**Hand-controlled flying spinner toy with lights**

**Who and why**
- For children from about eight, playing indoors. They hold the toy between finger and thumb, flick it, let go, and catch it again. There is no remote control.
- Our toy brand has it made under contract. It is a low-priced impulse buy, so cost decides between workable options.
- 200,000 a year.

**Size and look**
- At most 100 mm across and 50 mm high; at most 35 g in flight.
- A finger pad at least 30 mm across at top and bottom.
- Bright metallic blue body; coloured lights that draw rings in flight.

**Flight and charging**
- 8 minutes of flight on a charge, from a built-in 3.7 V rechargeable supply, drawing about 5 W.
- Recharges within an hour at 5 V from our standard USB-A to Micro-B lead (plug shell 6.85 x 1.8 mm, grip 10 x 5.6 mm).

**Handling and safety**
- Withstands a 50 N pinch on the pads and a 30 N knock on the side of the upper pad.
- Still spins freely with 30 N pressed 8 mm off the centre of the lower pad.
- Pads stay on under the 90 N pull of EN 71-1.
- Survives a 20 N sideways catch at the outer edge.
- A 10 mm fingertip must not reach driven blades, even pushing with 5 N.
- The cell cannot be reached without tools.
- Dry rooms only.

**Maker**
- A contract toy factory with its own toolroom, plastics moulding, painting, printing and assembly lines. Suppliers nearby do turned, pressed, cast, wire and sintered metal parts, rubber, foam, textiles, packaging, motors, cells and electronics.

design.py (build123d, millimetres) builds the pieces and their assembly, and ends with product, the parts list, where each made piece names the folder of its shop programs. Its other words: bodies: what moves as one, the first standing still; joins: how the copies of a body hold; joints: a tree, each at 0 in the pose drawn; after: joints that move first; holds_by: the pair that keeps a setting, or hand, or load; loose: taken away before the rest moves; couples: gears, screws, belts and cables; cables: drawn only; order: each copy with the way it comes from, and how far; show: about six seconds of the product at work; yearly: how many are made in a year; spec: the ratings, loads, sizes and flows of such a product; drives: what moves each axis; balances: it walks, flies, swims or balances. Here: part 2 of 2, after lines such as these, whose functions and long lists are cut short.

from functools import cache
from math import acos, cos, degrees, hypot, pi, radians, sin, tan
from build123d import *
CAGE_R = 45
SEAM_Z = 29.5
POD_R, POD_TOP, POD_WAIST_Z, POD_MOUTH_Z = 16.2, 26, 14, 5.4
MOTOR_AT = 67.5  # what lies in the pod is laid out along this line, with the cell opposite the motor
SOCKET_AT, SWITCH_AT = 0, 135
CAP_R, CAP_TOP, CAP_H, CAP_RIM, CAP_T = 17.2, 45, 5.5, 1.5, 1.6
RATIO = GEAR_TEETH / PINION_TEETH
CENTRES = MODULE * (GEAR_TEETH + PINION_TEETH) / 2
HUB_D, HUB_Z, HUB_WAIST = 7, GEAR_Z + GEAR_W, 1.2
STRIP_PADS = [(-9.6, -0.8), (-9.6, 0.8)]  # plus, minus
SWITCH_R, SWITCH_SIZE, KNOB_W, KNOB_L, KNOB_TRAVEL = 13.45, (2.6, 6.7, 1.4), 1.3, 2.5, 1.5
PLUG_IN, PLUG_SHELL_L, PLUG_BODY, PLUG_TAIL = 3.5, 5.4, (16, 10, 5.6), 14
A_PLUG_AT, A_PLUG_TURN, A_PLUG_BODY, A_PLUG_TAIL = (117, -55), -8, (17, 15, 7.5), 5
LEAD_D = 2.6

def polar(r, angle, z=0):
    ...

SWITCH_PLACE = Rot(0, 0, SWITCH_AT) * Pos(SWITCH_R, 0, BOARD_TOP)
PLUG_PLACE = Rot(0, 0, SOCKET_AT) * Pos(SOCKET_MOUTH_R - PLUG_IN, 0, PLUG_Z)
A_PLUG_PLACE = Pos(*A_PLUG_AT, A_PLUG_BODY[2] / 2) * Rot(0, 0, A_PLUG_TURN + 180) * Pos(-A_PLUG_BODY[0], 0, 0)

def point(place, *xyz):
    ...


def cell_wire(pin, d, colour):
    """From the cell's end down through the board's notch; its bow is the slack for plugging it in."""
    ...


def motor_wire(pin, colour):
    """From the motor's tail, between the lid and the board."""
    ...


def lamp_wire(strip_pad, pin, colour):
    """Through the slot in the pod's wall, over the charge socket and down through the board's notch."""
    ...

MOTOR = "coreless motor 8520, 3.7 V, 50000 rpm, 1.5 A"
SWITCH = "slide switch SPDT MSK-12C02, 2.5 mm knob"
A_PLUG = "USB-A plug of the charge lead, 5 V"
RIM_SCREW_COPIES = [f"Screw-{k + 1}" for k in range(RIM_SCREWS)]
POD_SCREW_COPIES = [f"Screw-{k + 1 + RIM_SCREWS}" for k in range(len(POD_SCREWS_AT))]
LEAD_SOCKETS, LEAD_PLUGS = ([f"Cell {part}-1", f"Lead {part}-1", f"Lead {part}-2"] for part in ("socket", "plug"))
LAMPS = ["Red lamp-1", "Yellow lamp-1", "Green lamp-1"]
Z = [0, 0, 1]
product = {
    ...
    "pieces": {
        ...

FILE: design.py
        "Closed cap": {"folder": "closed_cap", "material": "PP", "finish": "black plastic"},
        "Propeller": {"folder": "propeller", "material": "PA6", "finish": "black plastic"},
        "Gear": {"folder": "gear", "material": "PA6", "finish": "light grey plastic"},
        "Pinion": {"folder": "pinion", "material": "acetal (POM)", "finish": "#d8c890 plastic"},
        "Spindle": {"folder": "spindle", "material": "stainless steel 420", "finish": "stainless steel"},
        "Main board": {"folder": "main_board", "material": "FR4", "finish": "green plastic"},
        "Lamp strip": {"folder": "lamp_strip", "material": "FR4", "finish": "#9a5a1e plastic"},
        "Cell pad": {"folder": "cell_pad", "material": "foam", "finish": "white foam"},
        "Bush": {"bought": "oil-filled sintered bronze flanged bush 2 x 3 x 2", "material": "sintered bronze", "finish": "bronze", "grams": 0.07},
        "Thrust washer": {"bought": "shim washer 2.1 x 4 x 0.2", "material": "stainless steel 304", "finish": "stainless steel", "grams": 0.02},
        "Screw": {"bought": "TAPPING 1.4x6"},
        "Motor can": {"bought": MOTOR, "finish": "nickel", "grams": 4.7},
        "Motor shaft": {"bought": MOTOR, "finish": "steel", "grams": 0.13},
        "Cell": {"bought": "lithium polymer pouch cell 7.5 x 16 x 21, 3.7 V 200 mAh, 15C discharge, 2C charge, with protection circuit and 10k thermistor", "finish": "aluminium", "grams": 5.5},
        "Cell socket": {"bought": "board connector Molex Pico-EZmate 78171-0003, 3 ways, 2.5 A", "finish": "black plastic", "grams": 0.05},
        "Cell plug": {"bought": "keyed wire connector Molex Pico-EZmate 78172-0003, 3 ways, 2.5 A", "finish": "black plastic", "grams": 0.03},
        "Lead socket": {"bought": "board connector Molex Pico-EZmate 78171-0002, 2 ways, 2.5 A", "finish": "black plastic", "grams": 0.04},
        "Lead plug": {"bought": "keyed wire connector Molex Pico-EZmate 78172-0002, 2 ways, 2.5 A", "finish": "black plastic", "grams": 0.02},
        "Red lamp": {"bought": "LED 0805 red, 2 V, 20 mA", "finish": "red plastic", "grams": 0.003},
        "Yellow lamp": {"bought": "LED 0805 yellow, 2 V, 20 mA", "finish": "#ffd21e plastic", "grams": 0.003},
        "Green lamp": {"bought": "LED 0805 yellow-green, 2 V, 20 mA", "finish": "green plastic", "grams": 0.003},
        "Charge socket": {"bought": "USB Micro-B socket 5 V", "finish": "nickel", "grams": 0.25},
        "Switch": {"bought": SWITCH, "finish": "nickel", "grams": 0.08},
        "Switch knob": {"bought": SWITCH, "finish": "black plastic", "grams": 0.01},
        "Micro-B plug": {"bought": "USB Micro-B plug of the charge lead, 5 V", "finish": "white plastic", "grams": 1.8},
        "USB-A plug": {"bought": A_PLUG, "finish": "white plastic", "grams": 2.4},
        "USB-A shell": {"bought": A_PLUG, "finish": "nickel", "grams": 1.3},
    },
    "bodies": {
        "grip": ["Closed cap-1", "Spindle-1", "Spoked cap-1", "Thrust washer-1", "Thrust washer-3", "USB-A plug-1", "USB-A shell-1"],
        "cage": ["Vane shell-1", "Grille-1", "Pod lid-1", "Bush-1", "Bush-2", "Thrust washer-2", "Motor can-1", "Cell-1", "Cell pad-1", "Cell pad-2", "Main board-1", "Lamp strip-1", "Charge socket-1", "Switch-1",
                 *LAMPS, *LEAD_SOCKETS, *LEAD_PLUGS, *RIM_SCREW_COPIES, *POD_SCREW_COPIES],
        "rotor": ["Propeller-1", "Gear-1", "Bush-3", "Bush-4"],
        "armature": ["Motor shaft-1", "Pinion-1"],
        "knob": ["Switch knob-1"],
        "plug": ["Micro-B plug-1"],
    },
    "joins": [
        ["Closed cap-1", "Spindle-1", "overmould"], ["Spindle-1", "Spoked cap-1", "press"],
        ["Bush-1", "Pod lid-1", "press"], ["Bush-2", "Vane shell-1", "press"], ["Bush-3", "Gear-1", "press"], ["Bush-4", "Propeller-1", "press"],
        ["Gear-1", "Propeller-1", "press"], ["Motor shaft-1", "Pinion-1", "press"], ["Motor can-1", "Vane shell-1", "press"],
        ["Cell pad-1", "Vane shell-1", "glue"], ["Cell-1", "Cell pad-1", "glue"], ["Cell pad-2", "Main board-1", "glue"], ["Lamp strip-1", "Vane shell-1", "glue"],
        ["Charge socket-1", "Main board-1", "solder"], ["Switch-1", "Main board-1", "solder"], *[[socket, "Main board-1", "solder"] for socket in LEAD_SOCKETS],
        *[[lamp, "Lamp strip-1", "solder"] for lamp in LAMPS],
        *[[plug, socket, "press"] for plug, socket in zip(LEAD_PLUGS, LEAD_SOCKETS)],
    ],
    "joints": [
        {"name": "spin", "type": "hinge", "on": "grip", "moves": "cage", "at": [0, 0, POD_WAIST_Z], "axis": Z, "after": {"unplug": 40}},
        {"name": "propeller", "type": "hinge", "on": "cage", "moves": "rotor", "at": [0, 0, HUB_Z], "axis": Z},
        {"name": "motor", "type": "hinge", "on": "cage", "moves": "armature", "at": list(polar(CENTRES, MOTOR_AT, POD_TOP)), "axis": Z},
        {"name": "switch", "type": "slide", "on": "cage", "moves": "knob", "at": point(SWITCH_PLACE, 0, 0, 0.7), "axis": list(polar(1, SWITCH_AT - 90)), "range": [0, KNOB_TRAVEL], "holds_by": ["Switch knob-1", "Switch-1"]},
        {"name": "unplug", "type": "slide", "on": "grip", "moves": "plug", "at": point(PLUG_PLACE, 0, 0, 0), "axis": list(polar(1, SOCKET_AT)), "range": [0, 40], "loose": True},
    ],
    "couples": [{"follows": "motor", "drive": "propeller", "ratio": -RATIO, "between": ["Pinion-1", "Gear-1"]}],
    # The motor gives 0.95 mN m at 1.5 A, and 2 mN m at the 3 A where the cell's protection trips; the gears pass 90%.
    # The propeller turns clockwise from above, and its reaction turns the cage the other way. The 31 g that fly hover on 2.4 mN m, with the propeller
    # at 8100 rpm in the air and the cage at 2900: the motor then takes 1.3 A at 3.3 V. A full cell, sagging to 3.75 V, lifts about 39 g on 3 mN m and 1.6 A.
    "drives": [{"joint": "propeller", "by": ["Motor can-1", "Motor shaft-1"], "rated": 0.0027, "peak": 0.0058, "speed": 75000}],
    "balances": True,
    # Rails: VBUS, 5 V 0.3 A, from the lead through the socket to the charger, which fills the cell in about 45 minutes, and by a diode to the regulator.
    # The cell's own thermistor reaches it by the white wire, and stops the charge outside 6 to 43 C.
    # VBAT, 3.7 V, 1.2 A in the hover and 2 A at most while the controller ramps up, from the cell by the red and black wires; it feeds the motor by the red and blue wires, through a 5 A transistor with a freewheel diode.
    # VSW, 3.7 V 30 mA, behind the switch, feeds the regulator by a second diode, the divider by which the controller reads the cell, and the lamp strip by the thin pair, through a transistor. On the strip each lamp has a 270 ohm resistor and takes 6 mA.
    # +3V0, 10 mA, feeds the controller, the charge lamp and the accelerometer that reads the spin. With the switch off both gates are pulled down and the motor stands.
    "cables": [
        cell_wire(1, 0.8, "red"), cell_wire(0, 0.6, "white"), cell_wire(-1, 0.8, "black"),
        motor_wire(0.5, "red"), motor_wire(-0.5, "blue"),
        lamp_wire(STRIP_PADS[0], -0.5, "red"), lamp_wire(STRIP_PADS[1], 0.5, "black"),
        {"d": LEAD_D, "finish": "white plastic", "through": [
            ["plug", point(PLUG_PLACE, PLUG_SHELL_L + PLUG_BODY[0] + PLUG_TAIL, 0, 0), list(polar(1, SOCKET_AT))],
            ["grip", [100, -12, 11], [0.6, -0.8, 0.1]], ["grip", [99, -52, 14], [-0.5, -0.85, 0]], ["grip", [77, -64, 14], [-1, 0.1, 0]], ["grip", [42, -53, 11], [-1, 0.35, -0.1]],
            ["grip", [32, -42, 8], [0.1, 1, -0.3]], ["grip", [44, -33, 5], [1, -0.1, -0.1]],
            ["grip", point(A_PLUG_PLACE, A_PLUG_BODY[0] + A_PLUG_TAIL, 0, 0), list(polar(1, A_PLUG_TURN))]]},
    ],
    # Cell, motor and strip come with their leads and plugs. The leads lie in the board's notches as it goes in, and the plugs are then pressed in from the open side.
    # The motor's rear cap stands on an anvil while the pinion is pressed on.
    "order": [
        {"group": "drive", "steps": [{"put": ["Motor can-1", "Motor shaft-1"]}, {"put": ["Pinion-1"], "from": Z, "travel": 6}]},
        {"group": "board", "steps": [{"put": ["Main board-1"]}, {"put": ["Charge socket-1"], "from": Z, "travel": 5}, {"put": ["Switch-1", "Switch knob-1"], "from": Z, "travel": 5},
                                     {"put": LEAD_SOCKETS, "from": [0, 0, -1], "travel": 5}, {"put": ["Cell pad-2"], "from": Z, "travel": 5}]},
        {"group": "strip", "steps": [{"put": ["Lamp strip-1"]}, {"put": LAMPS, "from": Z, "travel": 5}]},
        {"group": "lid", "steps": [{"put": ["Pod lid-1"]}, {"put": ["Bush-1"], "from": [0, 0, -1], "travel": 8}]},
        {"group": "axle", "steps": [{"put": ["Spindle-1"]}, {"put": ["Closed cap-1"], "from": [0, 0, -1], "travel": 8}, {"put": ["Thrust washer-1"], "from": Z, "travel": 45}]},
        {"group": "rotor", "steps": [{"put": ["Gear-1"]}, {"put": ["Bush-3"], "from": [0, 0, -1], "travel": 5}, {"put": ["Propeller-1"], "from": Z, "travel": 8}, {"put": ["Bush-4"], "from": Z, "travel": 5}]},
        {"put": ["Vane shell-1"]},
        {"put": ["Bush-2"], "from": Z, "travel": 8},
        {"put": ["@strip"], "from": Z, "travel": 18},
        {"put": ["@drive"], "from": [0, 0, -1], "travel": 30},
        {"put": ["Cell pad-1"], "from": [0, 0, -1], "travel": 25},
        {"put": ["Cell-1"], "from": [0, 0, -1], "travel": 25},
        {"put": ["@board"], "from": [0, 0, -1], "travel": 10},
        {"put": LEAD_PLUGS, "from": [0, 0, -1], "travel": 5},
        {"put": ["@lid"], "from": [0, 0, -1], "travel": 10},
        {"put": POD_SCREW_COPIES, "from": [0, 0, -1], "travel": 10},
        {"put": ["@axle"], "from": [0, 0, -1], "travel": 45},
        {"put": ["Thrust washer-2"], "from": Z, "travel": 20},
        {"put": ["@rotor"], "from": Z, "travel": 20},
        {"put": ["Thrust washer-3"], "from": Z, "travel": 10},
        {"put": ["Grille-1"], "from": Z, "travel": 18},
        {"put": RIM_SCREW_COPIES, "from": Z, "travel": 15},
        {"put": ["Spoked cap-1"], "from": Z, "travel": 10},
        {"put": ["Micro-B plug-1"], "from": list(polar(1, SOCKET_AT)), "travel": 35},
        {"put": ["USB-A plug-1", "USB-A shell-1"], "from": Z, "travel": 10},
    ],
    "show": [
        {"move": {"unplug": 40}, "seconds": 0.8},
        {"move": {"switch": KNOB_TRAVEL}, "light": True, "seconds": 0.4},
        {"move": {"spin": 270}, "seconds": 1},
        {"move": {"spin": 1440, "propeller": -4320}, "seconds": 4, "steady": True},
    ],
    # The loads are a hard pinch on the caps, the toy test's pull on them, a pinch off centre, a knock on the spoked cap's side, and a hand that catches the rim.
    "spec": {"grams": 32.5, "volts": 3.7, "watts": 5, "run_hours": 0.135, "loads": [
        {"on": "Spoked cap-1", "newtons": 50, "way": [0, 0, -1], "at": [0, 0, CAP_TOP]},
        {"on": "Spoked cap-1", "newtons": 90, "way": Z, "at": [0, 0, CAP_TOP]},
        {"on": "Closed cap-1", "newtons": 30, "way": Z, "at": [8, 0, 0]},
        {"on": "Spoked cap-1", "newtons": 30, "way": [-1, 0, 0], "at": [CAP_R, 0, CAP_TOP - CAP_T / 2]},
        {"on": "Vane shell-1", "newtons": 20, "way": [-1, 0, 0], "at": [CAGE_R, 0, SEAM_Z - 1]}]},
}
